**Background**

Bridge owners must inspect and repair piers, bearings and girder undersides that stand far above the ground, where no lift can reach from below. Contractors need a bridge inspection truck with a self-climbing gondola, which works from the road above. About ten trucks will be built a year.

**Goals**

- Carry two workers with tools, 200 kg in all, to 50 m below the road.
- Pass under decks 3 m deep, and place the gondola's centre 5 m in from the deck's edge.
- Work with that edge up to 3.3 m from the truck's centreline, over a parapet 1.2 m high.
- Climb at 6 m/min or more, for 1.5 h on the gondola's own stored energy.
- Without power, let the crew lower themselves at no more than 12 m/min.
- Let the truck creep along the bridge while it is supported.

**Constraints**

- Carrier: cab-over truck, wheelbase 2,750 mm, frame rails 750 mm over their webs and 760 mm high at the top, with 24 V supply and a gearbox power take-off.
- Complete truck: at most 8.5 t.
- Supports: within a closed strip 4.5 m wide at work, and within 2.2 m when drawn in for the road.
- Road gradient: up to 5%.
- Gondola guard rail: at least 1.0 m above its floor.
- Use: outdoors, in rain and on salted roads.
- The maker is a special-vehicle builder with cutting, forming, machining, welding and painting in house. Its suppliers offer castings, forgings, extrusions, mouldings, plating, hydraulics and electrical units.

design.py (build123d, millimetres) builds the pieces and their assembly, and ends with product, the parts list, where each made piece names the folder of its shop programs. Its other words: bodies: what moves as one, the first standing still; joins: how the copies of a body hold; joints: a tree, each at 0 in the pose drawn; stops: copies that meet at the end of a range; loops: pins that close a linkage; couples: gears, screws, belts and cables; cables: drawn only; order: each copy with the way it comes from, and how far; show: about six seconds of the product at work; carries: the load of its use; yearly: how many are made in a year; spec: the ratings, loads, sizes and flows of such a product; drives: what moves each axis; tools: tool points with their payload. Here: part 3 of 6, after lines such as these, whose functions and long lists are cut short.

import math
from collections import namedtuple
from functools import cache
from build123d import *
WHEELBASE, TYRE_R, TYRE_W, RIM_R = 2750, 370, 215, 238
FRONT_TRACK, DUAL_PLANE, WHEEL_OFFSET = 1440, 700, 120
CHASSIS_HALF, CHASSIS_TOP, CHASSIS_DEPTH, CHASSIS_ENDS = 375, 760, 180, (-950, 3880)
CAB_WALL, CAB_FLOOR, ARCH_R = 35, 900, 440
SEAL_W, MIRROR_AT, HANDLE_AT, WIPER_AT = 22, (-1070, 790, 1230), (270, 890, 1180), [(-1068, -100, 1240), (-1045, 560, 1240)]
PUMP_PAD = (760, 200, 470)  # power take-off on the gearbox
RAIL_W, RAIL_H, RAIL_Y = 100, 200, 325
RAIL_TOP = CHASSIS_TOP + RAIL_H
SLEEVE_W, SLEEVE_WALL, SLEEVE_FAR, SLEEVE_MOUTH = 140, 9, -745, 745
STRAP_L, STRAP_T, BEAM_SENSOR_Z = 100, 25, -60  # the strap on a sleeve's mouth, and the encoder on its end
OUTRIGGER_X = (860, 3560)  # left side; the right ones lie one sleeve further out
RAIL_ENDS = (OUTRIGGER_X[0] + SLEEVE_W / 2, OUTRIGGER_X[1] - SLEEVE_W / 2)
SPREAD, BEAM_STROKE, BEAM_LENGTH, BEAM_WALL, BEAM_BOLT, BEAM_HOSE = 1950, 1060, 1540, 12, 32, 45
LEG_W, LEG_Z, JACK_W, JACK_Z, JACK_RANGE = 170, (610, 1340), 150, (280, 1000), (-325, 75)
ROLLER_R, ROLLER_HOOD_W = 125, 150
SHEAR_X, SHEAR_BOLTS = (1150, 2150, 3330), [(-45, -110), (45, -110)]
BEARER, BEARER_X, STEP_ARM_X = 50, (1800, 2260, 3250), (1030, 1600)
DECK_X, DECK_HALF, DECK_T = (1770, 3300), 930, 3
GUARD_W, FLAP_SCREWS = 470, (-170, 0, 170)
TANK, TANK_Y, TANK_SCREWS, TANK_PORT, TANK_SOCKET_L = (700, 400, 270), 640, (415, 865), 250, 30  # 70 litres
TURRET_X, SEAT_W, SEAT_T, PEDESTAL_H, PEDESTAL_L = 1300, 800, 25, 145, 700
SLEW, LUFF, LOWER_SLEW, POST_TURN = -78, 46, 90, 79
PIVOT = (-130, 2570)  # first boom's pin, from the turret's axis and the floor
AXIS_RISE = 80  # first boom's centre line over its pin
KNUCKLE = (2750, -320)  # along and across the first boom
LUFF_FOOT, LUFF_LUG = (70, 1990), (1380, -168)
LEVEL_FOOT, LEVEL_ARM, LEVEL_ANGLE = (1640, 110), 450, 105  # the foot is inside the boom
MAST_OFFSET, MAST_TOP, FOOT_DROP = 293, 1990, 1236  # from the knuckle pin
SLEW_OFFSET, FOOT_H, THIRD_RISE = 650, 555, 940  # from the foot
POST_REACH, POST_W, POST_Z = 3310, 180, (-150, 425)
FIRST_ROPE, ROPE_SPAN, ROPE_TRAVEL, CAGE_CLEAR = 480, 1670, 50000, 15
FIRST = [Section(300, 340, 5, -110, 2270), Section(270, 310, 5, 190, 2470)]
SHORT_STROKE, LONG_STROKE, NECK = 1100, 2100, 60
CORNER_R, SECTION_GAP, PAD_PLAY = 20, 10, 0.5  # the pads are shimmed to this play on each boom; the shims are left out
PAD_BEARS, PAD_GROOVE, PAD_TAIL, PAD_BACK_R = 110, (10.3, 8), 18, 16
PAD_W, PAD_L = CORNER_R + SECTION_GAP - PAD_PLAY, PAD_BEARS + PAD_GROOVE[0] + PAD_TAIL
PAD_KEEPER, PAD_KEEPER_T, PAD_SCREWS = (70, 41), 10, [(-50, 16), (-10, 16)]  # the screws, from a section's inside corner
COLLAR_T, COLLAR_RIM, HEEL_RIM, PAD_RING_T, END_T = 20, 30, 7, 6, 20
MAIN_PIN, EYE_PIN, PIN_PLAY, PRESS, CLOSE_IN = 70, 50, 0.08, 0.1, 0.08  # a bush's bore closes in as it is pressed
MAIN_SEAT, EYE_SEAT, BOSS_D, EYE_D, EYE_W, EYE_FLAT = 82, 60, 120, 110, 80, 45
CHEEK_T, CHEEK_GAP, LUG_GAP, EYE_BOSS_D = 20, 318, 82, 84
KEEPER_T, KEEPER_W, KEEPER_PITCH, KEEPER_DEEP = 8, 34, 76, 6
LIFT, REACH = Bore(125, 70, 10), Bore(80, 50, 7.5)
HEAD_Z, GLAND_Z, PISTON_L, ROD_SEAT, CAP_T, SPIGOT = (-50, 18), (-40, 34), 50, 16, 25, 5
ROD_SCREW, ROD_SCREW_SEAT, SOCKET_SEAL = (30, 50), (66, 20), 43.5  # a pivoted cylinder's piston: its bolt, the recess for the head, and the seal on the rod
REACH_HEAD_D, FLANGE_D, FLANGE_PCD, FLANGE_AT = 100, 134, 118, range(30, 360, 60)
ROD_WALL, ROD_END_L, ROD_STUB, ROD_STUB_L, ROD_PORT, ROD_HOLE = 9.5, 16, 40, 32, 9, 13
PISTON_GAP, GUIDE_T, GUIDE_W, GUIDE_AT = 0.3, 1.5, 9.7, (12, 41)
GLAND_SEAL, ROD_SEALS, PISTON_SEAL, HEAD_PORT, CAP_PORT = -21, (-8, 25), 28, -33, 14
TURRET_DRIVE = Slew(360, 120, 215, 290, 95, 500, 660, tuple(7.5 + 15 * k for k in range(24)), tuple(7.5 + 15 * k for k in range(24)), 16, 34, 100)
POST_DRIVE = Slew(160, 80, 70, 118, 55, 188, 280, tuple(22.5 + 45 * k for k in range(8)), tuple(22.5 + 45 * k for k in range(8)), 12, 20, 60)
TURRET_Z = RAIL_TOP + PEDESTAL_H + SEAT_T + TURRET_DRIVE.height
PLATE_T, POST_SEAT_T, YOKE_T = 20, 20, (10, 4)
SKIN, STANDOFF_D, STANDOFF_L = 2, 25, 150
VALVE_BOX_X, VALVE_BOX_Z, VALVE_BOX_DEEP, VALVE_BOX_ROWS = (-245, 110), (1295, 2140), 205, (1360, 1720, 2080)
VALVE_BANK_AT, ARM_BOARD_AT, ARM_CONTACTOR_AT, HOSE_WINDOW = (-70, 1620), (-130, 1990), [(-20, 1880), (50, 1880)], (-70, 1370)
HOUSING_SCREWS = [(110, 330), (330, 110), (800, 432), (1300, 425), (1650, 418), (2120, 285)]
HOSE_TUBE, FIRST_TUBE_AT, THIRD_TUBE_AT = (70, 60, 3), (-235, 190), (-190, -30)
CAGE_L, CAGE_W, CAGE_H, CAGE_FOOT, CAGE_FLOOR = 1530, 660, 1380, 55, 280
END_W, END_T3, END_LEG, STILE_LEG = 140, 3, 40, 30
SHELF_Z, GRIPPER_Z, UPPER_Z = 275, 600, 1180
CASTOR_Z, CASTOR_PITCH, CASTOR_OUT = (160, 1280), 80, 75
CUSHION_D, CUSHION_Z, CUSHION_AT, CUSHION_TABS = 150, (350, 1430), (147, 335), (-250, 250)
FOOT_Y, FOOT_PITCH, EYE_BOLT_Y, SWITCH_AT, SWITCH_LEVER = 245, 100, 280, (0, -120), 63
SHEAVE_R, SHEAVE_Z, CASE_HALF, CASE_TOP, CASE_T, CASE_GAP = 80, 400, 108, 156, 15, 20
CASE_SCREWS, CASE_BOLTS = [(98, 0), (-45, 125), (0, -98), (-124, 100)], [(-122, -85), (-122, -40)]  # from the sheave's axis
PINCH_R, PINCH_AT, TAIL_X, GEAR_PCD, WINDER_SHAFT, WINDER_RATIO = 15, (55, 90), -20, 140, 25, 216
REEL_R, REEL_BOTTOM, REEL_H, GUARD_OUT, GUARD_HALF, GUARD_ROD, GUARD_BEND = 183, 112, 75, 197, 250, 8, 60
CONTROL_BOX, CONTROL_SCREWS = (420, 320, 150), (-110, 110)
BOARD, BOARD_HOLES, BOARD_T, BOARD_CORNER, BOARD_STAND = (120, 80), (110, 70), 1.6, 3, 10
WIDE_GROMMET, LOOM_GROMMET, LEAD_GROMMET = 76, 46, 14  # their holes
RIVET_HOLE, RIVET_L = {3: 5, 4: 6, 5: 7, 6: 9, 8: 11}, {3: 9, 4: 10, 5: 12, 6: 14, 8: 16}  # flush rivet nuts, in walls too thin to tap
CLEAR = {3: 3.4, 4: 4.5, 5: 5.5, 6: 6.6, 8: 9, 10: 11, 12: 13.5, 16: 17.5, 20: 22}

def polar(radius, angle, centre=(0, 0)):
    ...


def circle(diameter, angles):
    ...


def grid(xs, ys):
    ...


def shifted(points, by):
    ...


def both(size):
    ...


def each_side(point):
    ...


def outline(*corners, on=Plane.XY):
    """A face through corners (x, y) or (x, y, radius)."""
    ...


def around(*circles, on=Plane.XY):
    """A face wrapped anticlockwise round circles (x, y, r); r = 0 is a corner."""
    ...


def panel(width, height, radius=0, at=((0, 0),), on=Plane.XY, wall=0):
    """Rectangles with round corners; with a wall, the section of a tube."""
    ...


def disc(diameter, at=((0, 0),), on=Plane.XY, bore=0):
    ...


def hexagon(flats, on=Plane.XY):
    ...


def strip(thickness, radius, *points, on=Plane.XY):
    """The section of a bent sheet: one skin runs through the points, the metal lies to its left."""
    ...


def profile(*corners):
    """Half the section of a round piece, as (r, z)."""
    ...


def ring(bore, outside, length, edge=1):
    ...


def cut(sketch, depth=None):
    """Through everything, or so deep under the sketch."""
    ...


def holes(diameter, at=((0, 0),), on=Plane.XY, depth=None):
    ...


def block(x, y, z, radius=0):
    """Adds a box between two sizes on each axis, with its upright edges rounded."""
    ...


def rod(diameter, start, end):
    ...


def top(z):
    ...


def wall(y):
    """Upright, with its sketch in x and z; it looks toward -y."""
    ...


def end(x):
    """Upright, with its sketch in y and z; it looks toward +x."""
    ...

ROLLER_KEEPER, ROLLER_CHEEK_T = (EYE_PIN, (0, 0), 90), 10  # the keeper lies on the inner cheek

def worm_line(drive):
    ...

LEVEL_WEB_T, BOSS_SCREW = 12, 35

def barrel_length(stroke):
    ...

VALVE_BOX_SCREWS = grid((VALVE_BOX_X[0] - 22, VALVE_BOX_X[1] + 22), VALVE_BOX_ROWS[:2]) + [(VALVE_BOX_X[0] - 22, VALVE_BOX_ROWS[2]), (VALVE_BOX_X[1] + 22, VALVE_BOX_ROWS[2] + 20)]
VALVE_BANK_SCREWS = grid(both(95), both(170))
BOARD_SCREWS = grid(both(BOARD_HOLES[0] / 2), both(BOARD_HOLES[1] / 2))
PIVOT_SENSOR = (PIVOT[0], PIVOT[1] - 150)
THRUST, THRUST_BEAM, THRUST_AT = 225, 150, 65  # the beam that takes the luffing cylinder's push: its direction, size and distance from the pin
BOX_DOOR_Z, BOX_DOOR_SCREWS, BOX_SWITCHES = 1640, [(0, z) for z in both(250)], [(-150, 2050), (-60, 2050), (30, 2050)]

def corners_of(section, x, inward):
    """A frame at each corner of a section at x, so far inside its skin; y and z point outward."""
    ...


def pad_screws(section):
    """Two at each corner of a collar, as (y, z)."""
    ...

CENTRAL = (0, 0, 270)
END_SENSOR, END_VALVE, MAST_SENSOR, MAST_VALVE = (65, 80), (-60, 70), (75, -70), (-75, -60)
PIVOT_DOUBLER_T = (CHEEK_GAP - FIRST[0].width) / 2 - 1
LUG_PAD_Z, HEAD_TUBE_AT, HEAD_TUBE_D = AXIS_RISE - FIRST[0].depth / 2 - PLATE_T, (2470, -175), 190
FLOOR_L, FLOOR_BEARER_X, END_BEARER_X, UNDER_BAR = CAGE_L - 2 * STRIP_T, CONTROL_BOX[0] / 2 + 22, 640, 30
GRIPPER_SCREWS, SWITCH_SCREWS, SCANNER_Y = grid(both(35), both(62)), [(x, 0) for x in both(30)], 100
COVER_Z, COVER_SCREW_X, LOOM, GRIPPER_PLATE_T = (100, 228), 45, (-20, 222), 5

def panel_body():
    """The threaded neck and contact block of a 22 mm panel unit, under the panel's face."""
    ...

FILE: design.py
@cache
def make_charging_socket():
    with BuildPart() as part:
        panel_body()
        holes(16, on=top(8), depth=20)
    return part.part


@cache
def make_panel_nut():
    with BuildPart() as part:
        extrude(disc(29, bore=22), 6)
    return part.part


@cache
def make_limit_switch():
    """Its lever lies round the rope."""
    with BuildPart() as part:
        block(both(38), both(28), (0, 4), 4)
        block(both(20), both(28), (4, 80), 6)
        rod(5, (0, 25, SWITCH_LEVER - 3), (0, -SWITCH_AT[1] - 14, SWITCH_LEVER - 3))
        extrude(disc(36, [(0, -SWITCH_AT[1])], top(SWITCH_LEVER - 6), bore=24), 6)
        holes(CLEAR[5], SWITCH_SCREWS)
    return part.part


@cache
def make_rope_guide():
    with BuildPart() as part:
        revolve(profile((5, -14), (10, -14), (11, -13), (11, 0), (20, 0), (20, 8), (18, 10), (9, 10), (5, 4)))
    return part.part


@cache
def make_eye_bolt():
    with BuildPart() as part:
        revolve(profile((0, -12), (4, -12), (4, 0), (10, 0), (10, 6), (0, 6)))
        extrude(disc(36, [(0, 21)], wall(0), bore=20), 4, both=True)
    return part.part


@cache
def make_gripper():
    with BuildPart() as part:
        block(both(45), both(75), (0, 6), 8)
        extrude(panel(108, 226, 16, [(0, 118)], end(0)), 22, both=True)
        extrude(disc(14, grid(both(40), (40, 120, 205)), end(0)), 27, both=True)
        extrude(disc(44, [(-12, 105)], end(0)), 34)  # governor
        rod(8, (28, 20, 150), (28, 46, 180))  # reset lever
        rod(16, (20, 20, 150), (34, 20, 150))
        holes(10)
        holes(CLEAR[8], GRIPPER_SCREWS)
    return part.part


@cache
def make_castor_fork():
    with BuildPart() as part:
        block(both(34), both(CASTOR_PITCH / 2 + 12), (0, 4), 8)
        for x in both(23):
            extrude(around((-28, 2, 0), (28, 2, 0), (0, CASTOR_OUT, 13), on=end(x - 1.5)), 3)
        rod(12, (-28, 0, CASTOR_OUT), (28, 0, CASTOR_OUT))
        holes(CLEAR[6], [(0, y) for y in both(CASTOR_PITCH / 2)], top(4), 4)
    return part.part


@cache
def make_castor_wheel():
    with BuildPart() as part:
        revolve(profile((6.05, -21), (14, -21), (14, -16), (45, -16, 8), (45, 16, 8), (14, 16), (14, 21), (6.05, 21)))
    return part.part


@cache
def make_cushion():
    """Foam on a tube, with two tabs that lie on the stile; y = 0 is the stile's face."""
    r, half, (x, y) = CUSHION_D / 2, (CUSHION_Z[1] - CUSHION_Z[0]) / 2, CUSHION_AT
    with BuildPart() as part:
        with BuildSketch(wall(y - CAGE_W / 2)):
            with Locations((x, 0)):
                SlotOverall(2 * half, 2 * r, rotation=90)
            split(bisect_by=Plane.YZ.offset(x))
        revolve(axis=Axis((x, y - CAGE_W / 2, 0), (0, 0, 1)))
        for z in CUSHION_TABS:
            block((COVER_SCREW_X - 15, x), (0, 3), (z - 20, z + 20))
        holes(CLEAR[6], [(COVER_SCREW_X, z) for z in CUSHION_TABS], wall(0))
    return part.part


@cache
def make_cage_foot():
    with BuildPart() as part:
        block(both(25), both(72), (0, CAGE_FOOT), 6)
        holes(CLEAR[6], [(0, y) for y in both(FOOT_PITCH / 2)])
        holes(22, [(0, y) for y in both(FOOT_PITCH / 2)], top(CAGE_FOOT), CAGE_FOOT - 12)
    return part.part


@cache
def make_area_sensor():
    with BuildPart() as part:
        extrude(disc(6), -12)
        block(both(25), both(25), (0, 22), 6)
        rod(42, (0, 0, 22), (0, 0, 46))
    return part.part


@cache
def make_colour_sensor():
    with BuildPart() as part:
        extrude(disc(6), -12)
        block(both(10), (-22, 14), (0, 28), 3)
    return part.part


@cache
def make_guard_hoop():
    with BuildPart() as part:
        with BuildLine():
            FilletPolyline((END_W / 2, -GUARD_HALF), (GUARD_OUT, -GUARD_HALF), (GUARD_OUT, GUARD_HALF), (END_W / 2, GUARD_HALF), radius=GUARD_BEND)
        sweep(disc(GUARD_ROD, [(-GUARD_HALF, 0)], end(END_W / 2)))
    return part.part


GUARD_Z = (SHELF_Z - 20, GRIPPER_Z - 20)


@cache
def make_guard_bar():
    with BuildPart() as part:
        extrude(disc(GUARD_ROD), GUARD_Z[1] - GUARD_Z[0] + 2 * GUARD_ROD)
    return part.part


@cache
def make_reel_cover():
    half = CAGE_W / 2 + 1.5
    with BuildPart() as part:
        extrude(strip(1.5, 10, (COVER_SCREW_X - 9, -half), (130, -half), (GUARD_OUT, 70 - half), (GUARD_OUT, half - 70), (130, half), (COVER_SCREW_X - 9, half), on=top(COVER_Z[0])), COVER_Z[1] - COVER_Z[0])
        holes(CLEAR[6], [(COVER_SCREW_X, z) for z in (COVER_Z[0] + 20, COVER_Z[1] - 20)], wall(0))
    return part.part


# ---------------------------------------------------------------- winders (sketched from the sheave's axis)

PINCH_AXIS = SHEAVE_R + 3.5 + PINCH_R
CLEVIS, CLEVIS_BACK, STACK, STACK_FREE = 16, 32, 16, 20  # fork head DIN 71752 G8 x 16; sixteen disc springs, which press with 1 kN
PINCH_TRAVEL = 2.5  # a roller follows a worn rope so far into the groove
TAIL_R, CROSSING, CROSSING_RECESS = 76, (-84, 52), (50, 2)  # the tail's bend, and where it passes beside the loaded rope
GEAR_SCREWS = circle(GEAR_PCD, range(45, 360, 90))
BEARING_BORE, BEARING_D, INNER_RING_D, BEARING_SHOULDERS = 40, 68, 49.2, (46, 60)  # ball bearing 6008; each shoulder touches one ring
JOURNAL, JOURNAL_RELIEF = BEARING_BORE + 0.014, (2, 0.3)  # k6
KEY, PINCH_PIN_L = (8, 7, 36), CASE_GAP - 0.4
SHEAVE_BORE, KEYWAY, KEYS_AT = WINDER_SHAFT + 0.05, (WINDER_SHAFT / 2 + 3.3, KEY[0] + 0.1), (0, 120)  # it slides onto the reducer's shaft; two keys, DIN 6885, in D10 keyways


def case_outline():
    """Its corner is cut square to the first pinch roller's screw."""
    (cos, sin), back = polar(1, PINCH_AT[0]), -CASE_HALF - 32
    return outline((back, -CASE_HALF, 30), (CASE_HALF, -CASE_HALF, 30), (CASE_HALF, (CASE_TOP - CASE_HALF * cos) / sin, 30), (CASE_TOP * (1 - sin) / cos, CASE_TOP, 30), (back, CASE_TOP, 30))


def case_plate(screw):
    extrude(case_outline(), CASE_T)
    holes(BEARING_D)
    holes(6, GEAR_SCREWS)
    holes(screw, CASE_SCREWS)
    holes(CLEAR[10], CASE_BOLTS)


@cache
def make_gear_plate():
    with BuildPart() as part:
        case_plate(6)
    return part.part


@cache
def make_brake_plate():
    with BuildPart() as part:
        case_plate(CLEAR[6])
        holes(CROSSING_RECESS[0], [CROSSING], top(CASE_T), CROSSING_RECESS[1])
    return part.part


@cache
def make_winder_ring():
    """Lies between the plates, leads the rope round the sheave, and guides the pinch rollers' forks."""
    seat = PINCH_AXIS + CLEVIS_BACK + STACK
    with BuildPart() as part:
        extrude(case_outline(), CASE_GAP)
        cut(disc(2 * SHEAVE_R + 16) + outline((-108, -70, 4), (-20, -70), (-20, 86), (-108, 86, TAIL_R + 4)))
        for turn in PINCH_AT:
            along = Plane.XY.rotated((0, 0, turn))
            cut(panel(seat, CLEVIS + 0.4, 0, [(seat / 2, 0)], along) + panel(PINCH_AXIS + 16, 2 * PINCH_R + 4, 0, [(PINCH_AXIS / 2 + 8, 0)], along))
            holes(CLEAR[8], on=Plane((*polar(CASE_TOP, turn), CASE_GAP / 2), z_dir=polar(1, turn)), depth=20)
        holes(CLEAR[6], CASE_SCREWS)
        holes(CLEAR[10], CASE_BOLTS)
        holes(10, [(-SHEAVE_R, CASE_GAP / 2)], wall(CROSSING[1]), CASE_TOP)
        holes(10, [(TAIL_X - SHEAVE_R, CASE_GAP / 2)], wall(-CASE_HALF), 45)
    return part.part


@cache
def make_sheave():
    """The rope wedges in a groove of 25 degrees. The hub carries both bearings."""
    r, rim, half, seat, shoulder = SHEAVE_BORE / 2, SHEAVE_R + 5, CASE_GAP / 2, JOURNAL / 2, BEARING_SHOULDERS[0] / 2
    relief, neck = half + JOURNAL_RELIEF[0], seat - JOURNAL_RELIEF[1]
    upper = [(rim - 12, 2), (rim, 4.7), (rim, half - 1), (shoulder, half - 1), (shoulder, half), (neck, half), (neck, relief), (seat, relief),
             (seat, WINDER_FACE - 1), (seat - 0.5, WINDER_FACE), (r + 0.5, WINDER_FACE), (r, WINDER_FACE - 0.5)]
    with BuildPart() as part:
        revolve(profile(*upper, *[(x, -z) for x, z in upper[::-1]]))
        for turn in KEYS_AT:
            cut(panel(*KEYWAY, 0, [(KEYWAY[0] / 2, 0)], Plane.XY.rotated((0, 0, turn))))
    return part.part


@cache
def make_key():
    with BuildPart() as part:
        block((WINDER_SHAFT / 2 - 4, WINDER_SHAFT / 2 + 3), both(KEY[0] / 2), both(KEY[2] / 2))
    return part.part


@cache
def make_pinch_roller():
    with BuildPart() as part:
        revolve(profile((4.05, 0), (PINCH_R - 0.5, 0), (PINCH_R, 0.5), (PINCH_R, 7.1), (PINCH_R - 0.5, 7.6), (4.05, 7.6)))
    return part.part


@cache
def make_pinch_pin():
    with BuildPart() as part:
        revolve(profile((0, 0), (3.5, 0), (3.98, 0.5), (3.98, PINCH_PIN_L - 0.5), (3.5, PINCH_PIN_L), (0, PINCH_PIN_L)))
    return part.part


@cache
def make_pinch_fork():
    """From its pin, with the shank toward +x."""
    with BuildPart() as part:
        block((-10, 20), both(CLEVIS / 2), both(CLEVIS / 2))
        rod(14, (20, 0, 0), (CLEVIS_BACK, 0, 0))
        cut(panel(2 * CLEVIS, CLEVIS / 2, on=wall(0)))
        holes(8)
        holes(8, on=end(0))
    return part.part


@cache
def make_disc_springs():
    """As fitted; free, the stack is STACK_FREE high."""
    with BuildPart() as part:
        extrude(disc(16, bore=8.2), STACK)
    return part.part


WINDER_FACE, BRACKET_T, FLANGE_RECESS = CASE_GAP / 2 + CASE_T, 6, BEARING_SHOULDERS[1] / 2
CARRIER_D, CARRIER_Z = 40, (15, 21)  # the planet carrier, which keeps the shaft in the reducer


@cache
def make_reducer():
    with BuildPart() as part:
        revolve(profile((FLANGE_RECESS, 0), (78, 0), (78, 10), (62, 10), (62, 90), (5.1, 90), (5.1, CARRIER_Z[1]), (CARRIER_D / 2 + 0.2, CARRIER_Z[1]),
                        (CARRIER_D / 2 + 0.2, CARRIER_Z[0]), (WINDER_SHAFT / 2 + 0.1, CARRIER_Z[0]), (WINDER_SHAFT / 2 + 0.1, 2), (FLANGE_RECESS, 2)))
        holes(CLEAR[6], GEAR_SCREWS)
    return part.part


@cache
def make_reducer_shaft():
    """Hollow, so that the motor's shaft reaches the brake."""
    r, low, high = (WINDER_SHAFT + 0.015) / 2, WINDER_FACE + CARRIER_Z[0] + 0.2, WINDER_FACE + CARRIER_Z[1] - 0.2  # k6
    with BuildPart() as part:
        revolve(profile((5.2, -WINDER_FACE), (r - 1, -WINDER_FACE), (r, 1 - WINDER_FACE), (r, low), (CARRIER_D / 2, low), (CARRIER_D / 2, high), (5.2, high)))
        for turn in KEYS_AT:
            cut(panel(10, KEY[0], 0, [(WINDER_SHAFT / 2 + 1, 0)], Plane.XY.rotated((0, 0, turn)).offset(KEY[2] / 2)), KEY[2])
    return part.part


@cache
def make_winder_motor():
    with BuildPart() as part:
        revolve(profile((30.5, 0), (60, 0), (60, 70), (52, 95, 8), (0, 95), (0, 71), (30.5, 71)))
        block(both(25), (55, 85), (10, 65), 5)  # terminal box
    return part.part


@cache
def make_winder_rotor():
    with BuildPart() as part:
        extrude(disc(60, on=top(0.2)), 70.6)
        extrude(disc(10, on=top(0.2)), -(90 + 2 * WINDER_FACE + 45))
    return part.part


@cache
def make_brake():
    """Spring-applied, with its hand release lever; flyweights in it limit the speed when it is released."""
    with BuildPart() as part:
        revolve(profile((FLANGE_RECESS, 0), (78, 0), (78, 10), (62, 10), (62, 75), (50, 75), (50, 120, 6), (0, 120), (0, 47), (5.1, 47), (5.1, 2), (FLANGE_RECESS, 2)))
        rod(10, (30, 35, 95), (30, 90, 112))
        rod(12, (30, 86, 112), (30, 150, 112))
        holes(CLEAR[6], GEAR_SCREWS)
    return part.part


@cache
def make_winder_bracket():
    with BuildPart() as part:
        extrude(outline((-62, 0), (50, 0), (50, 30, 8), (10, 30, 10), (-22, 60, 10), (-22, 108, 12), (-62, 108, 12)), BRACKET_T)
        holes(CLEAR[10], shifted(CASE_BOLTS, (SHEAVE_R, SHEAVE_Z - SHELF_Z)))
    return part.part


# ---------------------------------------------------------------- rope reels

SPINDLE_D, HUB_D, HUB_L, REEL_T, REEL_SEAM = 20, 44, 50, 1.5, 0.4
SPINDLE_FOOT = REEL_BOTTOM - CAGE_FOOT - END_T3 - 10


@cache
def make_reel_disc():
    with BuildPart() as part:
        extrude(disc(2 * REEL_R, bore=HUB_D + 0.2), REEL_T)
        holes(70, circle(160, range(0, 360, 72)))
    return part.part


@cache
def make_reel_ring():
    with BuildPart() as part:
        extrude(disc(2 * REEL_R, bore=2 * REEL_R - 100), REEL_T)
    return part.part


@cache
def make_reel_band():
    with BuildPart() as part:
        extrude(disc(2 * REEL_R - 6, bore=2 * (REEL_R - 3 - REEL_T)), REEL_H)
        cut(panel(REEL_R, REEL_SEAM, 0, [(REEL_R, 0)]))
    return part.part


@cache
def make_reel_hub():
    with BuildPart() as part:
        revolve(ring(28, HUB_D, HUB_L, 0.5))
    return part.part


@cache
def make_reel_bush():
    with BuildPart() as part:
        revolve(ring(SPINDLE_D + CLOSE_IN, 28 + CLOSE_IN, HUB_L, 0.5))
    return part.part


@cache
def make_reel_spindle():
    r, high = SPINDLE_D / 2 - 0.04, SPINDLE_FOOT + HUB_L + 0.5
    with BuildPart() as part:
        revolve(profile((0, 0), (18, 0), (18, SPINDLE_FOOT), (r, SPINDLE_FOOT), (r, high - 0.5), (r - 0.5, high), (0, high)))
        holes(12, on=top(30), depth=30)
        holes(8, on=top(high), depth=24)
    return part.part


@cache
def make_reel_washer():
    with BuildPart() as part:
        extrude(disc(32, bore=CLEAR[8]), 3)
    return part.part


# ---------------------------------------------------------------- control panel under the floor

DRIVER_AT, DRIVER_SCREWS, CONTACTOR_AT, CAGE_BOARD_AT, CONVERTER_AT = [(x, 75) for x in both(95)], [(x, 0) for x in both(72)], (-130, -75), (0, -75), (130, -75)
SMALL_SCREWS = [(0, y) for y in both(45)]


@cache
def make_control_tray():
    """Hangs from the floor's bearers by its flanges; z from its inside."""
    length, width, height = CONTROL_BOX
    with BuildPart() as part:
        extrude(strip(SKIN, 3, (-length / 2 - 40, height - SKIN), (-length / 2, height - SKIN), (-length / 2, -SKIN), (length / 2, -SKIN), (length / 2, height - SKIN), (length / 2 + 40, height - SKIN), on=wall(0)), width / 2, both=True)
        holes(CLEAR[6], grid(both(FLOOR_BEARER_X), CONTROL_SCREWS))
        holes(RIVET_HOLE[4], [p for at in DRIVER_AT for p in shifted(DRIVER_SCREWS, at)] + shifted(SMALL_SCREWS, CONTACTOR_AT) + shifted(SMALL_SCREWS, CONVERTER_AT))
        holes(RIVET_HOLE[3], shifted(BOARD_SCREWS, CAGE_BOARD_AT))
        holes(WIDE_GROMMET, [(0, 90)], end(0))
    return part.part


@cache
def make_control_side():
    with BuildPart() as part:
        extrude(outline((-CONTROL_BOX[0] / 2, -SKIN, 5), (CONTROL_BOX[0] / 2, -SKIN, 5), (CONTROL_BOX[0] / 2, CONTROL_BOX[2] + 28), (-CONTROL_BOX[0] / 2, CONTROL_BOX[2] + 28)), SKIN)
    return part.part


@cache
def make_motor_driver():
    with BuildPart() as part:
        block(both(80), both(50), (0, 4), 4)
        block(both(62), both(50), (4, 45), 4)
        cut(panel(6, 120, 0, [(x, 0) for x in range(-48, 49, 12)], top(45)), 10)
        holes(CLEAR[4], DRIVER_SCREWS)
    return part.part


@cache
def make_contactor():
    with BuildPart() as part:
        block(both(28), both(53), (0, 4), 4)
        block(both(28), both(36), (4, 70), 6)
        extrude(disc(8, [(0, y) for y in both(18)], top(70)), 14)
        holes(CLEAR[4], SMALL_SCREWS)
    return part.part


@cache
def make_converter():
    with BuildPart() as part:
        block(both(36), both(53), (0, 4), 4)
        block(both(36), both(36), (4, 34), 4)
        holes(CLEAR[4], SMALL_SCREWS)
    return part.part


@cache
def make_control_board():
    with BuildPart() as part:
        extrude(panel(*BOARD, BOARD_CORNER), BOARD_T)
        holes(3.2, BOARD_SCREWS)
    return part.part


@cache
def make_board_pillar():
    with BuildPart() as part:
        extrude(hexagon(5.5), BOARD_STAND)
        extrude(disc(3), -8)
        holes(3, on=top(BOARD_STAND), depth=7)
    return part.part


# ================================================================ where each copy stands, and how it goes in

X, Y, Z, BACK_X, BACK_Y, DOWN = (1, 0, 0), (0, 1, 0), (0, 0, 1), (-1, 0, 0), (0, -1, 0), (0, 0, -1)
HERE = Location()
OIL, REACH_PULL = 21, (60000, 64000)  # MPa; a telescope's cylinder pulls so many N, and pushes more
places, bodies, joins, joints, stops, loops, couples, drives = {}, {"truck": []}, [], [], [], [], [], []


def side(y):
    """Stands a plate up along x; it reaches from y toward -y."""
    return Location(wall(y))


def across(x):
    """Stands a plate up across x; it reaches from x toward +x."""
    return Location(end(x))


def pair(gap, thickness):
    return side(-gap / 2), side(gap / 2 + thickness)


def facing(origin, way, lying=None):
    return Location(Plane(origin, x_dir=lying, z_dir=way))


def on(frame, points, z=0):
    return [frame * Pos(x, y, z) for x, y in points]


def spot(frame, *xyz):
    return [round(v, 3) for v in (frame * Pos(*xyz or (0, 0, 0))).position]


def heading(frame, way):
    return [round(v, 6) for v in (frame * Pos(way)).position - frame.position]


class Bench:
    """Pieces that are built up together, in the order in which they go on."""

    def __init__(self, name, body, frame=HERE):
        self.name, self.body, self.frame, self.steps = name, body, frame, []

    def copy(self, piece, at=HERE, body=None):
        places.setdefault(piece, []).append(self.frame * at)
        name = f"{piece}-{len(places[piece])}"
        bodies.setdefault(body or self.body, []).append(name)
        return name

    def step(self, names, way=Z, travel=300, path=None, at=HERE):
        if not self.steps:
            self.steps.append({"put": names})
        elif path:
            self.steps.append({"put": names, "path": [heading(self.frame * at, move) for move in path]})
        else:
            self.steps.append({"put": names, "from": heading(self.frame * at, way), "travel": travel})

    def put(self, piece, *spots, way=Z, travel=300, path=None, body=None, **joined):
        """One copy at each spot. way and path are in the copy's own axes; weld=, press= and so on name what it is joined to."""
        names = [self.copy(piece, at, body) for at in spots or [HERE]]
        for name, at in zip(names, spots or [HERE]):
            self.step([name], way, travel, path, at)
            joins.extend([name, other, kind] for kind, others in joined.items() for other in others)
        return names

    def screw(self, piece, *spots, travel=60, singly=False):
        """Screws and nuts; those that point the same way share a step, unless they go in singly."""
        ways = {}
        for k, at in enumerate(spots):
            ways.setdefault(k if singly else tuple(round(v, 3) for v in heading(at, Z)), []).append((self.copy(piece, at), at))
        for lot in ways.values():
            self.step([name for name, at in lot], Z, travel, at=lot[0][1])
        return [name for lot in ways.values() for name, at in lot]

    def rivet(self, size, walls, *spots):
        """A rivet nut at each spot, set in that wall, or in one wall each."""
        names = [self.put(f"Rivet nut M{size}", at, travel=40)[0] for at in spots] if len(walls) > 1 else self.screw(f"Rivet nut M{size}", *spots, travel=40)
        joins.extend([name, walls[k % len(walls)], "crimp"] for k, name in enumerate(names))

    def take(self, group, way=Z, travel=300, path=None):
        """Fits what was built aside; way and path are in that group's axes."""
        first = not self.steps
        self.steps.append({"group": group.name, "steps": group.steps})
        move = {"path": [heading(group.frame, m) for m in path]} if path else {"from": heading(group.frame, way), "travel": travel}
        self.steps.append({"put": ["@" + group.name], **({} if first else move)})


def weld(first, second):
    joins.extend([a, b, "weld"] for a in first for b in second)


def joint(name, kind, carrier, body, frame, axis, span=None, **words):
    joints.append({"name": name, "type": kind, "on": carrier, "moves": body, "at": spot(frame), "axis": heading(frame, axis), **({"range": list(span)} if span else {}), **words})


def drive(name, fixed, moving, rated, peak, speed):
    # Only the winders have a brake as such: a holding valve, a closed spool or a self-locking worm holds each of the others
    drives.append({"joint": name, "by": [fixed, moving], "rated": rated, "peak": peak, "speed": speed, "brake": True})


def fit_slew(bench, title, size, seat, turn, turning, name, body, span, rating):
    """A slew drive on its seat; turning is the frame of what its ring carries."""
    housing = seat * Rot(0, 0, turn)
    shaft = housing * facing((0.7 * size.radius, *worm_line(size)), X, Y)
    unit = [bench.copy(f"{title} housing", housing), bench.copy(f"{title} ring", turning, body), bench.copy(f"{title} worm", shaft, f"{name} worm"), bench.copy(f"{title} motor", shaft)]
    bench.step(unit, Z, 300, at=seat)
    bench.screw(f"{title} screw", *on(seat, circle(size.inner, size.inner_at), size.race_h), travel=size.race_h + 60)
    joint(name, "hinge", bench.body, body, bench.frame * seat, Z, span)
    joint(f"{name} worm", "hinge", bench.body, f"{name} worm", bench.frame * shaft, Z)
    couples.append({"follows": f"{name} worm", "drive": name, "ratio": size.ratio, "between": [unit[2], unit[1]], "unit": True})
    drive(name, unit[3], unit[2], *rating)


def fit_pin(bench, piece, keeper, half, hand=-1, body=None):
    """A pin through a fork of that half width, and its keeper on the side given by hand."""
    diameter, (x, z), turn = keeper
    bench.put(piece, facing((x, -hand * half, z), (0, hand, 0)), travel=2 * half + 60, body=body)
    middle = polar(diameter / 2 - KEEPER_DEEP + 0.5 + KEEPER_W / 2, turn, (x, z))
    out = polar(1, turn)
    at = facing((middle[0], hand * half, middle[1]), (0, hand, 0), (out[0], 0, out[1]))
    bench.put("Keeper", at, path=[(10, 0, 0), (0, 0, 60)], body=body)
    bench.body, own = body or bench.body, bench.body
    bench.screw("Keeper bolt", *on(at, [(0, y) for y in both(KEEPER_PITCH / 2)], KEEPER_T), travel=40)
    bench.body = own


def fit_gland(bench, title, gland_z, barrel_body, way, travel):
    """The gland, with its seals, onto a rod."""
    gland = Bench(f"{bench.name} gland", barrel_body, bench.frame * Pos(0, 0, gland_z))
    names = gland.put(f"{title} gland")
    gland.put(f"{title} rod seal", Pos(0, 0, ROD_SEALS[0]), way=DOWN, travel=60)
    gland.put(f"{title} rod seal", Pos(0, 0, ROD_SEALS[1]), travel=60)
    gland.put(f"{title} bore seal", Pos(0, 0, GLAND_SEAL), way=DOWN, travel=60)
    bench.take(gland, way, travel)
    return names[0]


def fit_piston_rings(bench, title, piston_z):
    bench.put(f"{title} guide ring", Pos(0, 0, piston_z + GUIDE_AT[1] - GUIDE_W / 2), way=DOWN, travel=60)
    bench.put(f"{title} bore seal", Pos(0, 0, piston_z + PISTON_SEAL), way=DOWN, travel=60)
    bench.put(f"{title} guide ring", Pos(0, 0, piston_z + GUIDE_AT[0] - GUIDE_W / 2), way=DOWN, travel=60)


def weld_barrel(bench, title, barrel_piece, stroke, head_z, base=(), port=0):
    low = head_z + HEAD_Z[0] - barrel_length(stroke)
    cap = bench.put(f"{title} cap", Pos(0, 0, low - CAP_T), travel=100, weld=base)
    tube_ = bench.put(barrel_piece, Pos(0, 0, low), travel=100, weld=cap)
    bench.put(f"{title} head", Pos(0, 0, head_z) * Rot(0, 0, port), travel=100, weld=tube_)
    return cap[0], tube_[0]


def lift_head_z(stand):
    return EYE_FLAT + CAP_T + barrel_length(stand.stroke) - HEAD_Z[0]

def lift_cylinder(name, stand, frame, carrier, lug_body):
    """A pivoted cylinder; its frame stands on the foot pin, with z toward the rod's eye."""
    title, length = name.capitalize(), stand.closed + stand.out
    piston_z = EYE_FLAT + CAP_T + SPIGOT + stand.out
    head_z = lift_head_z(stand)
    eyes = facing((0, -EYE_W / 2, 0), Y, Z), facing((0, -EYE_W / 2, length), Y, DOWN)
    case, ram_ = Bench(f"{name} cylinder", f"{name} barrel", frame), Bench(f"{name} piston rod", f"{name} rod", frame)
    eye = case.put("Cylinder eye", eyes[0])
    cap, tube_ = weld_barrel(case, "Lift", f"{title} barrel", stand.stroke, head_z, eye, port=90)
    case.put("Eye bush", eyes[0], travel=120, press=eye)
    bar = ram_.put(f"{title} rod", Pos(0, 0, piston_z + PISTON_L - ROD_SEAT))
    eye = ram_.put("Cylinder eye", eyes[1], way=BACK_X, travel=100, weld=bar)
    ram_.put("Eye bush", eyes[1], travel=120, press=eye)
    gland = fit_gland(ram_, "Lift", head_z, case.body, DOWN, head_z - piston_z + 60)
    sealed = Bench(f"{name} piston", ram_.body, frame * Pos(0, 0, piston_z))
    piston, = sealed.put("Lift piston")
    sealed.put("Lift rod seal", Pos(0, 0, SOCKET_SEAL), travel=60)
    ram_.take(sealed, DOWN, 80)
    fit_piston_rings(ram_, "Lift", piston_z)
    ram_.screw("Rod screw", Pos(0, 0, piston_z + ROD_SCREW_SEAT[1]) * Rot(180, 0, 0), travel=90)
    case.take(ram_, Z, stand.stroke + 200)
    case.screw("Holding valve", facing((LIFT.bore / 2 + LIFT.wall, 0, EYE_FLAT + CAP_PORT), X, Y))
    joint(f"{name} barrel", "hinge", carrier, case.body, frame, Y)
    span = round(-stand.out, 2), round(stand.stroke - stand.out, 2)
    joint(f"{name} rod", "slide", case.body, ram_.body, frame * Pos(0, 0, head_z), Z, span)
    stops.extend({"joint": f"{name} rod", "at": at, "between": [piston, other]} for at, other in zip(span, (cap, gland)))
    loops.append({"between": [ram_.body, lug_body], "at": spot(frame, 0, 0, length), "axis": heading(frame, Y)})
    return case, tube_, bar[0]


def reach_cylinder(stage, section, name, title, stroke, outer_body, speed, cylinder=CENTRAL, piped=False):
    """A telescope's cylinder, screwed to the heel plate of its stage; its rod is fast to the outer section. A piped one feeds the next."""
    y, z, ports = cylinder
    seat = Pos(section.heel - END_T, y, z) * Rot(0, -90, 0)
    turned = seat * Rot(0, 0, 90 - ports)
    case, ram_ = Bench(f"{name} cylinder", stage.body, stage.frame * turned), Bench(f"{name} piston rod", outer_body, stage.frame * seat)
    cap, tube_ = weld_barrel(case, "Reach", f"{title} barrel", stroke, 0)
    if not piped:
        for radius, height in ((REACH_HEAD_D / 2, HEAD_PORT), (REACH.bore / 2 + REACH.wall, cap_port(stroke))):
            case.screw("Port plug", facing((radius - 1, 0, height), X))
    piston_z = GLAND_Z[0] - stroke - PISTON_L
    tip_ = ram_.put("Rod end", Pos(0, 0, NECK) * Rot(180, 0, 0))
    pipe = ram_.put(f"{title} feed pipe", Pos(-ROD_PORT, 0, piston_z), way=DOWN, travel=60, weld=tip_)
    bar = ram_.put(f"{title} rod", Pos(0, 0, piston_z + PISTON_L), way=DOWN, travel=stroke + 200, weld=tip_)  # the seam is dressed flush with the collar and the lead-in
    piston, = ram_.put("Reach piston", Pos(0, 0, piston_z), way=DOWN, travel=80, weld=bar + pipe)
    fit_piston_rings(ram_, "Reach", piston_z)
    gland = fit_gland(ram_, "Reach", 0, stage.body, Z, NECK + 120)
    case.take(ram_, Z, stroke + 200)
    stage.take(case, Z, stroke + 400)
    stage.screw("Flange screw", *on(turned, circle(FLANGE_PCD, FLANGE_AT), HEAD_Z[1]))
    joint(name, "slide", outer_body, stage.body, stage.frame * Pos(section.heel, 0, 0), X, (0, stroke))
    stops.extend({"joint": name, "at": at, "between": [piston, other]} for at, other in ((0, cap), (stroke, gland)))
    drive(name, bar[0], tube_, *REACH_PULL, speed)
    return case.frame


def cap_port(stroke):
    return HEAD_Z[0] - barrel_length(stroke) - CAP_T + CAP_PORT


def weld_box(bench, right, left=None, inside=None):
    """Two channels with their long seams; inside(half, channel, hand) adds what each carries within."""
    channels = []
    for hand, piece, at in ((1, right, HERE), (-1, left or right, HERE if left else Rot(180, 0, 0))):
        half = Bench(f"{bench.name} half {len(channels) + 1}", bench.body, bench.frame) if inside else bench
        channels += half.put(piece, at, way=(0, hand if left else 1, 0))
        if inside:
            inside(half, channels[-1:], hand)
            bench.take(half, (0, hand, 0))
    weld(channels[:1], channels[1:])
    return channels


def weld_collar(bench, piece, section, channels):
    return bench.put(piece, across(section.mouth - COLLAR_T), travel=80, weld=channels)


def weld_heel(bench, title, section, channels):
    bench.put(f"{title} pad ring", across(section.heel + PAD_L + 0.2), way=DOWN, travel=PAD_L + 60, weld=channels)
    bench.put(f"{title} heel plate", across(section.heel - END_T), way=DOWN, weld=channels)


def telescope(outer, outer_section, inner, inner_section):
    """The inner section gets its heel pads and slides in, with the mouth pads lying on it; keepers then hold these."""
    inner.put("Corner pad", *[at * Rot(180, 0, 0) for at in corners_of(inner_section, inner_section.heel + PAD_BEARS, PAD_PLAY - SECTION_GAP)], way=(0, -0.7071, -0.7071), travel=60)
    corners = corners_of(outer_section, outer_section.mouth, outer_section.wall)
    outer.take(inner, X, outer_section.mouth - inner_section.heel + 200)
    outer.steps[-1]["put"] += [outer.copy("Corner pad", at * Rot(180, 0, 0)) for at in corners]
    for at in corners:
        outer.step([outer.copy("Pad keeper", at * across(0))], (0, 0, math.copysign(1, at.position.Z)), 150)
    for at in on(across(outer_section.mouth), pad_screws(outer_section), PAD_KEEPER_T):
        outer.step([outer.copy("Pad bolt", at)], path=[(32, 0, 0), (0, 0, math.copysign(150, at.position.Z))])


def fit_rod_nut(bench, section, cylinder=CENTRAL):
    """Holds the rod of this section's cylinder, on the plate of the section round it."""
    over_pivot_boss = [(0, 0, 20), (-240, 0, 0)] * (section == FIRST[1])
    bench.step([bench.copy("Rod nut", facing((section.heel - 2 * END_T - NECK, *cylinder[:2]), BACK_X))], path=[(-14 if over_pivot_boss else -250, 0, 0), *over_pivot_boss])


def fit_rod_end(bench, section, cylinder=CENTRAL, sensor=END_SENSOR, valve=END_VALVE, piece="Stroke sensor"):
    x = section.heel - 2 * END_T - NECK
    fit_rod_nut(bench, section, cylinder)
    bench.screw("Holding valve", facing((x, *valve), BACK_X, BACK_Y), travel=250)
    bench.screw(piece, facing((x, *sensor), BACK_X, Y), travel=250)


def fit_board(bench, at):
    bench.screw("Board pillar", *on(at, BOARD_SCREWS))
    bench.put("Control board", at * Pos(0, 0, BOARD_STAND), travel=200)
    bench.screw("Board screw", *on(at, BOARD_SCREWS, BOARD_STAND + BOARD_T))


def fit_panel_unit(bench, piece, at, thickness):
    bench.put(piece, at, travel=70)
    bench.screw("Panel nut", at * Pos(0, 0, -thickness) * Rot(180, 0, 0), travel=55)


# ---------------------------------------------------------------- carrier and subframe

truck = Bench("truck", "truck")
carrier = [truck.copy(p) for p in ("Chassis frame", "Cab", "Windscreen", "Windscreen seal", "Rear window", "Grille", "Bumper", "Dashboard")]
for hand, word in ((-1, "left"), (1, "right")):
    carrier += [truck.copy(f"{p} {word}") for p in ("Door glass", "Door seal", "Visor", "Headlamp")]
    carrier.append(truck.copy("Seat", Pos(20, 430 * hand, CAB_FLOOR)))
    carrier += [truck.copy(p, Pos(at[hand > 0])) for p, at in (("Mirror", each_side(MIRROR_AT)), ("Door handle", each_side(HANDLE_AT)), ("Wiper", WIPER_AT))]
    carrier.append(truck.copy("Tail lamp", facing((CHASSIS_ENDS[1], 560 * hand, 590), X, Y)))
    for x, y, way in ((0, FRONT_TRACK / 2, 1), (WHEELBASE, DUAL_PLANE - WHEEL_OFFSET - 2, 1), (WHEELBASE, DUAL_PLANE + WHEEL_OFFSET + 2, -1)):
        carrier += [truck.copy(p, facing((x, y * hand, TYRE_R), (0, way * hand, 0))) for p in ("Wheel", "Tyre")]
truck.step(carrier)
PUMP = facing(PUMP_PAD, Y, X)
truck.put("Pump", PUMP, path=[(0, 0, 10), (0, 300, 0)])
truck.screw("Pump screw", *on(PUMP, [(x, 0) for x in both(53)], 12))

RAIL_Z = CHASSIS_TOP + RAIL_H / 2
OUTRIGGERS = {"front left": (OUTRIGGER_X[0], -1), "front right": (OUTRIGGER_X[0] - SLEEVE_W, 1), "rear left": (OUTRIGGER_X[1], -1), "rear right": (OUTRIGGER_X[1] + SLEEVE_W, 1)}
OUTWARD = {name: Pos(x, 0, 0) * Rot(0, 0, 90 * hand) for name, (x, hand) in OUTRIGGERS.items()}
subframe, sleeves = Bench("subframe", "truck"), {}
rails = subframe.put("Subframe rail", Pos(RAIL_ENDS[0], -RAIL_Y, RAIL_Z))
cross = subframe.put("Cross member", *[facing((x, RAIL_W / 2 - RAIL_Y, RAIL_Z), Y, X) for x in (TURRET_X + 600, WHEELBASE)], weld=rails)
rails += subframe.put("Subframe rail", Pos(RAIL_ENDS[0], RAIL_Y, RAIL_Z), way=Y, weld=cross)
for name, at in OUTWARD.items():
    sleeves[name] = subframe.put("Sleeve", at * Pos(0, 0, RAIL_Z), weld=rails if "left" in name else sleeves[name.replace("right", "left")])
    subframe.put("Sleeve end", at * Pos(0, 0, RAIL_Z) * across(SLEEVE_FAR - 12), way=DOWN, weld=sleeves[name])
    subframe.put("Sleeve strap", at * Pos(SLEEVE_MOUTH - STRAP_L / 2, 0, RAIL_TOP), weld=sleeves[name])
PEDESTAL = Pos(TURRET_X, 0, RAIL_TOP)
walls = [subframe.put("Pedestal side", PEDESTAL * at, way=Y, weld=[rail])[0] for at, rail in zip(pair(2 * RAIL_Y - PLATE_T, PLATE_T), rails)]
walls += subframe.put("Pedestal web", PEDESTAL * across(-PEDESTAL_L / 2), PEDESTAL * across(PEDESTAL_L / 2 - PLATE_T), way=Y, weld=walls)
subframe.put("Ring seat", PEDESTAL * Pos(0, 0, PEDESTAL_H), weld=walls)
SHEAR = [facing((x, hand * CHASSIS_HALF, CHASSIS_TOP), (0, hand, 0), (-hand, 0, 0)) for hand in (-1, 1) for x in SHEAR_X]
STEP_X, DECK_Z, step_arms, guards = sum(STEP_ARM_X) / 2, RAIL_TOP + BEARER, [], []
for hand, rail in zip((-1, 1), rails):
    subframe.put("Shear plate", *SHEAR[:3] if hand < 0 else SHEAR[3:], weld=[rail], travel=100)
    arms = subframe.put("Step arm", *[facing((x, hand * CHASSIS_HALF, RAIL_TOP - 20 - BEARER / 2), (0, hand, 0), (-hand, 0, 0)) for x in STEP_ARM_X], weld=[rail])
    step_arms += arms
    subframe.put("Step", Pos(STEP_X, 0, RAIL_TOP - 20) * Rot(0, 0, 90 - 90 * hand), way=Y, travel=600, weld=arms)
bearers = subframe.put("Deck bearer", *[facing((x, 0, RAIL_TOP + BEARER / 2), Y, X) for x in BEARER_X], way=BACK_Y, weld=rails)
deck = subframe.put("Deck", Pos(DECK_X[0], 0, DECK_Z), weld=bearers)
GUARD_Y = DECK_HALF - 2 * DECK_T - GUARD_W / 2
for hand, at in zip((-1, 1), pair(2 * (DECK_HALF - 2 * DECK_T), DECK_T)):
    valance = subframe.put("Valance", Pos(WHEELBASE, 0, 0) * at, way=BACK_Y, travel=500, weld=deck)
    guards += subframe.put("Mud guard", Pos(WHEELBASE, hand * GUARD_Y, 0), way=DOWN, travel=500, weld=valance)
REST = Pos(OUTRIGGER_X[1], 0, RAIL_TOP)
post = subframe.put("Rest post", REST, weld=sleeves["rear left"])
cradle = subframe.put("Rest cradle", REST * Pos(0, 0, 500), weld=post)
LEVERS = facing((OUTRIGGER_X[1] + 1.5 * SLEEVE_W, -400, RAIL_Z), X, DOWN)
subframe.put("Valve pad", LEVERS, weld=sleeves["rear right"])
truck.take(subframe, Z, 2200)
truck.screw("Shear bolt", *[p for at in SHEAR for p in on(at, SHEAR_BOLTS, 8)], travel=30, singly=True)
truck.put("Rest pad", REST * Pos(0, 0, 508), glue=cradle)
truck.put("Lever valve", LEVERS * Pos(0, 0, 15))
truck.screw("Valve screw", *on(LEVERS, [(0, y) for y in both(212)], 27))
for hand, guard in zip((-1, 1), guards):
    flap = Pos(WHEELBASE, hand * GUARD_Y, 530) * across(470)
    truck.rivet(6, [guard], *on(flap, [(y, 0) for y in FLAP_SCREWS]))
    truck.put("Mud flap", flap, travel=100)
    truck.screw("Flap bolt", *on(flap, [(y, 0) for y in FLAP_SCREWS], 5))

ARM_UNDER = RAIL_TOP - 20 - BEARER
tank = Bench("oil tank", "truck", Pos(STEP_X, TANK_Y, ARM_UNDER - 6))
trough = tank.put("Tank trough")
lid = tank.put("Tank lid", weld=trough)
tank.put("Tank strap", *[Pos(x - STEP_X, 0, 0) for x in STEP_ARM_X], weld=lid)
tank.put("Tank socket", *[facing((x, 0, -TANK[2]), DOWN) for x in both(TANK_PORT)], weld=trough)
tank.put("Filler", facing((0, TANK[1] / 2, -60), Y, BACK_X), weld=trough)
FILTER_AT = facing((STEP_ARM_X[1], -TANK_SCREWS[1], ARM_UNDER), DOWN, X)
truck.rivet(8, step_arms[1:2], FILTER_AT)
for x, arm in zip(STEP_ARM_X, step_arms[2:]):
    truck.rivet(8, [arm], *[facing((x, y, ARM_UNDER), DOWN) for y in TANK_SCREWS])
truck.take(tank, path=[(0, 0, -60), (0, 700, 0)])
truck.screw("Tank screw", *[facing((x, y, ARM_UNDER - 6), DOWN) for x, y in grid(STEP_ARM_X, TANK_SCREWS)])
truck.screw("Return filter", FILTER_AT)

for name, at in OUTWARD.items():
    beam, jack = Bench(f"{name} leg", f"{name} beam", at), Bench(f"{name} foot", f"{name} jack", at * Pos(SPREAD, 0, 0))
    eye_x = SPREAD - LEG_W / 2 - BEAM_BOLT
    unit = [truck.copy("Beam cylinder", at * facing((SLEEVE_FAR, 0, RAIL_Z), X, Y)), truck.copy("Beam rod", at * facing((eye_x, 0, RAIL_Z), X, DOWN), beam.body)]
    truck.step(unit, X, 1700, at=at)
    truck.screw("Beam cylinder bolt", at * facing((SLEEVE_FAR - 12, 0, RAIL_Z), BACK_X))
    truck.screw("Stroke sensor", at * facing((SLEEVE_FAR - 12, 0, RAIL_Z + BEAM_SENSOR_Z), BACK_X, Y))
    leg = beam.put("Leg", Pos(SPREAD, 0, LEG_Z[0]))
    beam.put("Outrigger beam", Pos(SPREAD - LEG_W / 2, 0, RAIL_Z), way=BACK_X, weld=leg)
    beam.put("Leg cap", Pos(SPREAD, 0, LEG_Z[1]), weld=leg)
    beam.put("Leg guard", Pos(SPREAD, LEG_W / 2, 1090), way=Y, weld=leg)
    ram_unit = [beam.copy("Jack cylinder", facing((SPREAD, 0, LEG_Z[1]), DOWN)), beam.copy("Jack rod", Pos(SPREAD, 0, JACK_Z[0] + PLATE_T), jack.body)]
    beam.step(ram_unit, DOWN, 900)
    beam.screw("Jack bolt", Pos(SPREAD, 0, LEG_Z[1] + PLATE_T), travel=80)
    AXLE = Pos(0, 0, ROLLER_R)
    hood = jack.put("Roller hood", AXLE)
    jack.put("Roller cheek", AXLE * across(ROLLER_HOOD_W / 2), AXLE * facing((-ROLLER_HOOD_W / 2, 0, 0), BACK_X, BACK_Y), weld=hood)
    jack.put("Jack plate", Pos(0, 0, JACK_Z[0]), weld=hood)
    jack.put("Jack tube", Pos(0, 0, JACK_Z[0]), weld=hood)
    beam.take(jack, DOWN, 900)
    beam.body, beam.frame = jack.body, jack.frame
    beam.screw("Jack rod bolt", facing((0, 0, JACK_Z[0] - 10), DOWN), travel=260)
    beam.put("Jack roller", AXLE * facing((0, 0, 0), X, Z), way=BACK_X)
    beam.frame = jack.frame * AXLE * Rot(0, 0, 90)
    fit_pin(beam, "Roller pin", ROLLER_KEEPER, ROLLER_HOOD_W / 2 + ROLLER_CHEEK_T, 1)
    beam.frame = jack.frame
    truck.take(beam, X, 1600)
    truck.body, half = f"{name} beam", SLEEVE_W / 2 - SLEEVE_WALL - 1
    truck.screw("Beam bolt", at * facing((eye_x, half, RAIL_Z), Y), travel=170)
    truck.screw("Beam nut", at * facing((eye_x, -half, RAIL_Z), BACK_Y))
    truck.body = "truck"
    joint(f"{name} beam", "slide", "truck", f"{name} beam", at * Pos(SLEEVE_MOUTH, 0, RAIL_Z), X, (-BEAM_STROKE, 0))
    joint(f"{name} jack", "slide", f"{name} beam", jack.body, at * Pos(SPREAD, 0, LEG_Z[0]), DOWN, JACK_RANGE)
    drive(f"{name} beam", *unit, 15000, 16000, 100)
    drive(f"{name} jack", *ram_unit, 60000, 65000, 40)

# ---------------------------------------------------------------- turret

ARM = Pos(TURRET_X, 0, 0) * Rot(0, 0, SLEW)
FIRST_BOOM = ARM * Pos(PIVOT[0], 0, PIVOT[1]) * Rot(0, -LUFF, 0)
KNUCKLE_PIN = FIRST_BOOM * Pos(KNUCKLE[0], 0, KNUCKLE[1]) * Rot(0, LUFF, 0)
MAST = KNUCKLE_PIN * Pos(MAST_OFFSET, 0, 0)
FOOT = MAST * Pos(0, 0, -FOOT_DROP)
THIRD_BOOM = FOOT * Pos(0, SLEW_OFFSET, THIRD_RISE) * Rot(0, 0, LOWER_SLEW)
POST = THIRD_BOOM * Pos(POST_REACH, 0, POST_Z[1] + POST_SEAT_T + POST_DRIVE.height) * Rot(0, 0, POST_TURN)
CAGE = POST * Pos(FIRST_ROPE + ROPE_SPAN / 2, 0, CAGE_CLEAR - POST.position.Z)
FIRST_TUBE, SECOND_TUBE = FIRST_BOOM * Pos(0, 0, AXIS_RISE), MAST * Pos(0, 0, MAST_TOP) * Rot(0, 90, 0)
DROP = Pos(0, 0, -AXIS_RISE)

SEAT = Pos(0, 0, TURRET_Z - TURRET_DRIVE.height)
fit_slew(truck, "Turret drive", TURRET_DRIVE, Pos(TURRET_X, 0, 0) * SEAT, -90, ARM * SEAT, "slew", "turret", (-110 - SLEW, 110 - SLEW), (8000, 11000, 4))
turret = Bench("turret", "turret", ARM)
base = turret.put("Turret base", Pos(0, 0, TURRET_Z))
cheeks = turret.put("Turret cheek", *pair(CHEEK_GAP, CHEEK_T), way=Y, weld=base)
THRUST_LINE = Pos(LUFF_FOOT[0], 0, LUFF_FOOT[1]) * Rot(0, -THRUST, 0)
thrust = turret.put("Turret beam", THRUST_LINE * side(CHEEK_GAP / 2) * Pos(THRUST_AT + THRUST_BEAM / 2, 0), way=BACK_X, travel=900, weld=cheeks)
for hand, cheek, at in zip((-1, 1), cheeks, pair(LUG_GAP, CHEEK_T)):
    boss = turret.put("Turret boss", facing((LUFF_FOOT[0], hand * CHEEK_GAP / 2, LUFF_FOOT[1]), (0, -hand, 0), Z), way=X, weld=[cheek])
    turret.put("Turret lug", THRUST_LINE * at, way=BACK_X, weld=thrust + boss)
turret.put("Turret back", Pos(0, 0, TURRET_Z + PLATE_T) * across(-360), way=DOWN, weld=base + cheeks)
turret.put("Turret front", Pos(0, 0, TURRET_Z + PLATE_T) * across(370), weld=base + cheeks)
truck.take(turret, Z, 600)
truck.body, truck.frame = "turret", ARM
truck.screw("Ring screw", *on(Pos(0, 0, TURRET_Z + PLATE_T), circle(TURRET_DRIVE.outer, TURRET_DRIVE.outer_at)), travel=80)
CHEEK = side(-CHEEK_GAP / 2 - CHEEK_T)
truck.put("Valve bank", CHEEK * Pos(*VALVE_BANK_AT))
truck.screw("Valve screw", *on(CHEEK * Pos(*VALVE_BANK_AT), VALVE_BANK_SCREWS, 12))
fit_board(truck, CHEEK * Pos(*ARM_BOARD_AT))
for at in on(CHEEK, ARM_CONTACTOR_AT):  # for the valves' coils, and for the lamps
    truck.put("Contactor", at)
    truck.screw("Unit screw", *on(at, SMALL_SCREWS, 4))
truck.screw("Angle sensor", CHEEK * Pos(*PIVOT_SENSOR))
box = Bench("valve box", "turret", ARM * Pos(0, -CHEEK_GAP / 2 - CHEEK_T, 0))
shell = box.put("Valve box")
box.put("Clinch nut", *[facing((sum(VALVE_BOX_X) / 2 + x, SKIN - VALVE_BOX_DEEP, BOX_DOOR_Z + z), Y) for x, z in BOX_DOOR_SCREWS], press=shell)
box.put("Valve box lid", Pos(sum(VALVE_BOX_X) / 2, -VALVE_BOX_DEEP / 2 - 2, VALVE_BOX_Z[1]), weld=shell)
for piece, at in zip(("Stop button", "Axis selector", "Joystick"), on(side(-VALVE_BOX_DEEP), BOX_SWITCHES)):
    fit_panel_unit(box, piece, at, SKIN)
DOOR_AT = side(-VALVE_BOX_DEEP) * Pos(sum(VALVE_BOX_X) / 2, BOX_DOOR_Z)
box.put("Valve box door", DOOR_AT)
box.screw("Lid screw", *on(DOOR_AT, BOX_DOOR_SCREWS, SKIN))
truck.take(box, BACK_Y)
truck.screw("Cover bolt", *on(CHEEK, VALVE_BOX_SCREWS, SKIN))

# ---------------------------------------------------------------- first boom

first = Bench("first boom", "first boom", FIRST_TUBE)
channels = weld_box(first, "First boom right", "First boom left")
first.put("First bulkhead", across(FIRST[1].heel - 2 * END_T - NECK), way=DOWN, weld=channels)
BOSS = DROP * side(CHEEK_GAP / 2 - 1)
doublers = [first.put("Pivot doubler", DROP * at, way=(0, 0, -hand), weld=[c])[0] for hand, at, c in zip((-1, 1), pair(FIRST[0].width, PIVOT_DOUBLER_T), channels[::-1])]
boss = first.put("Pivot boss", BOSS, travel=400, weld=channels + doublers)
weld_collar(first, "First collar", FIRST[0], channels)
pad = first.put("Luff pad", DROP * Pos(LUFF_LUG[0] + 110, 0, LUG_PAD_Z), way=DOWN, weld=channels)
first.put("Luff lug", *[DROP * at for at in pair(LUG_GAP, CHEEK_T)], way=BACK_Y, weld=pad)
HOUSING_AT = DROP * side(-FIRST[0].width / 2)
back = first.put("Housing back", HOUSING_AT, weld=channels[1:])
first.put("Standoff", *on(HOUSING_AT, HOUSING_SCREWS, SKIN), weld=back)
for piece in ("Housing roof", "Housing floor"):
    first.put(piece, HOUSING_AT * Pos(0, 0, SKIN), weld=back)
first.put("Main bush", BOSS * Pos(0, 0, CHEEK_GAP - 2 - MAIN_PIN), BOSS * Pos(0, 0, MAIN_PIN) * Rot(180, 0, 0), travel=100, press=boss)

slide = Bench("first slide", "first slide", FIRST_TUBE)
LEVEL_PIN = DROP * Pos(LEVEL_FOOT[0], 0, LEVEL_FOOT[1])


def level_boss(half, channel_, hand):
    boss_ = half.put("Boom boss", LEVEL_PIN * facing((0, hand * (FIRST[1].width / 2 - FIRST[1].wall), 0), (0, -hand, 0), (-hand, 0, 0)), weld=channel_)
    half.put("Level web", LEVEL_PIN * pair(LUG_GAP, LEVEL_WEB_T)[hand > 0], way=(0, 0, hand), weld=channel_ + boss_)


channels = weld_box(slide, "First slide right", "First slide left", level_boss)
weld_heel(slide, "First", FIRST[1], channels)
heads = [slide.put("Head plate", DROP * at, way=(0, 0, -hand), weld=[c])[0] for hand, at, c in zip((-1, 1), pair(FIRST[1].width, CHEEK_T), channels[::-1])]
slide.put("Head tube", DROP * side(FIRST[1].width / 2) * Pos(*HEAD_TUBE_AT), way=BACK_Y, weld=heads)
stay = slide.put("First tube stay", DROP * facing((2420, -FIRST[1].width / 2 - CHEEK_T, FIRST_TUBE_AT[1]), BACK_Y, X), weld=heads[:1])
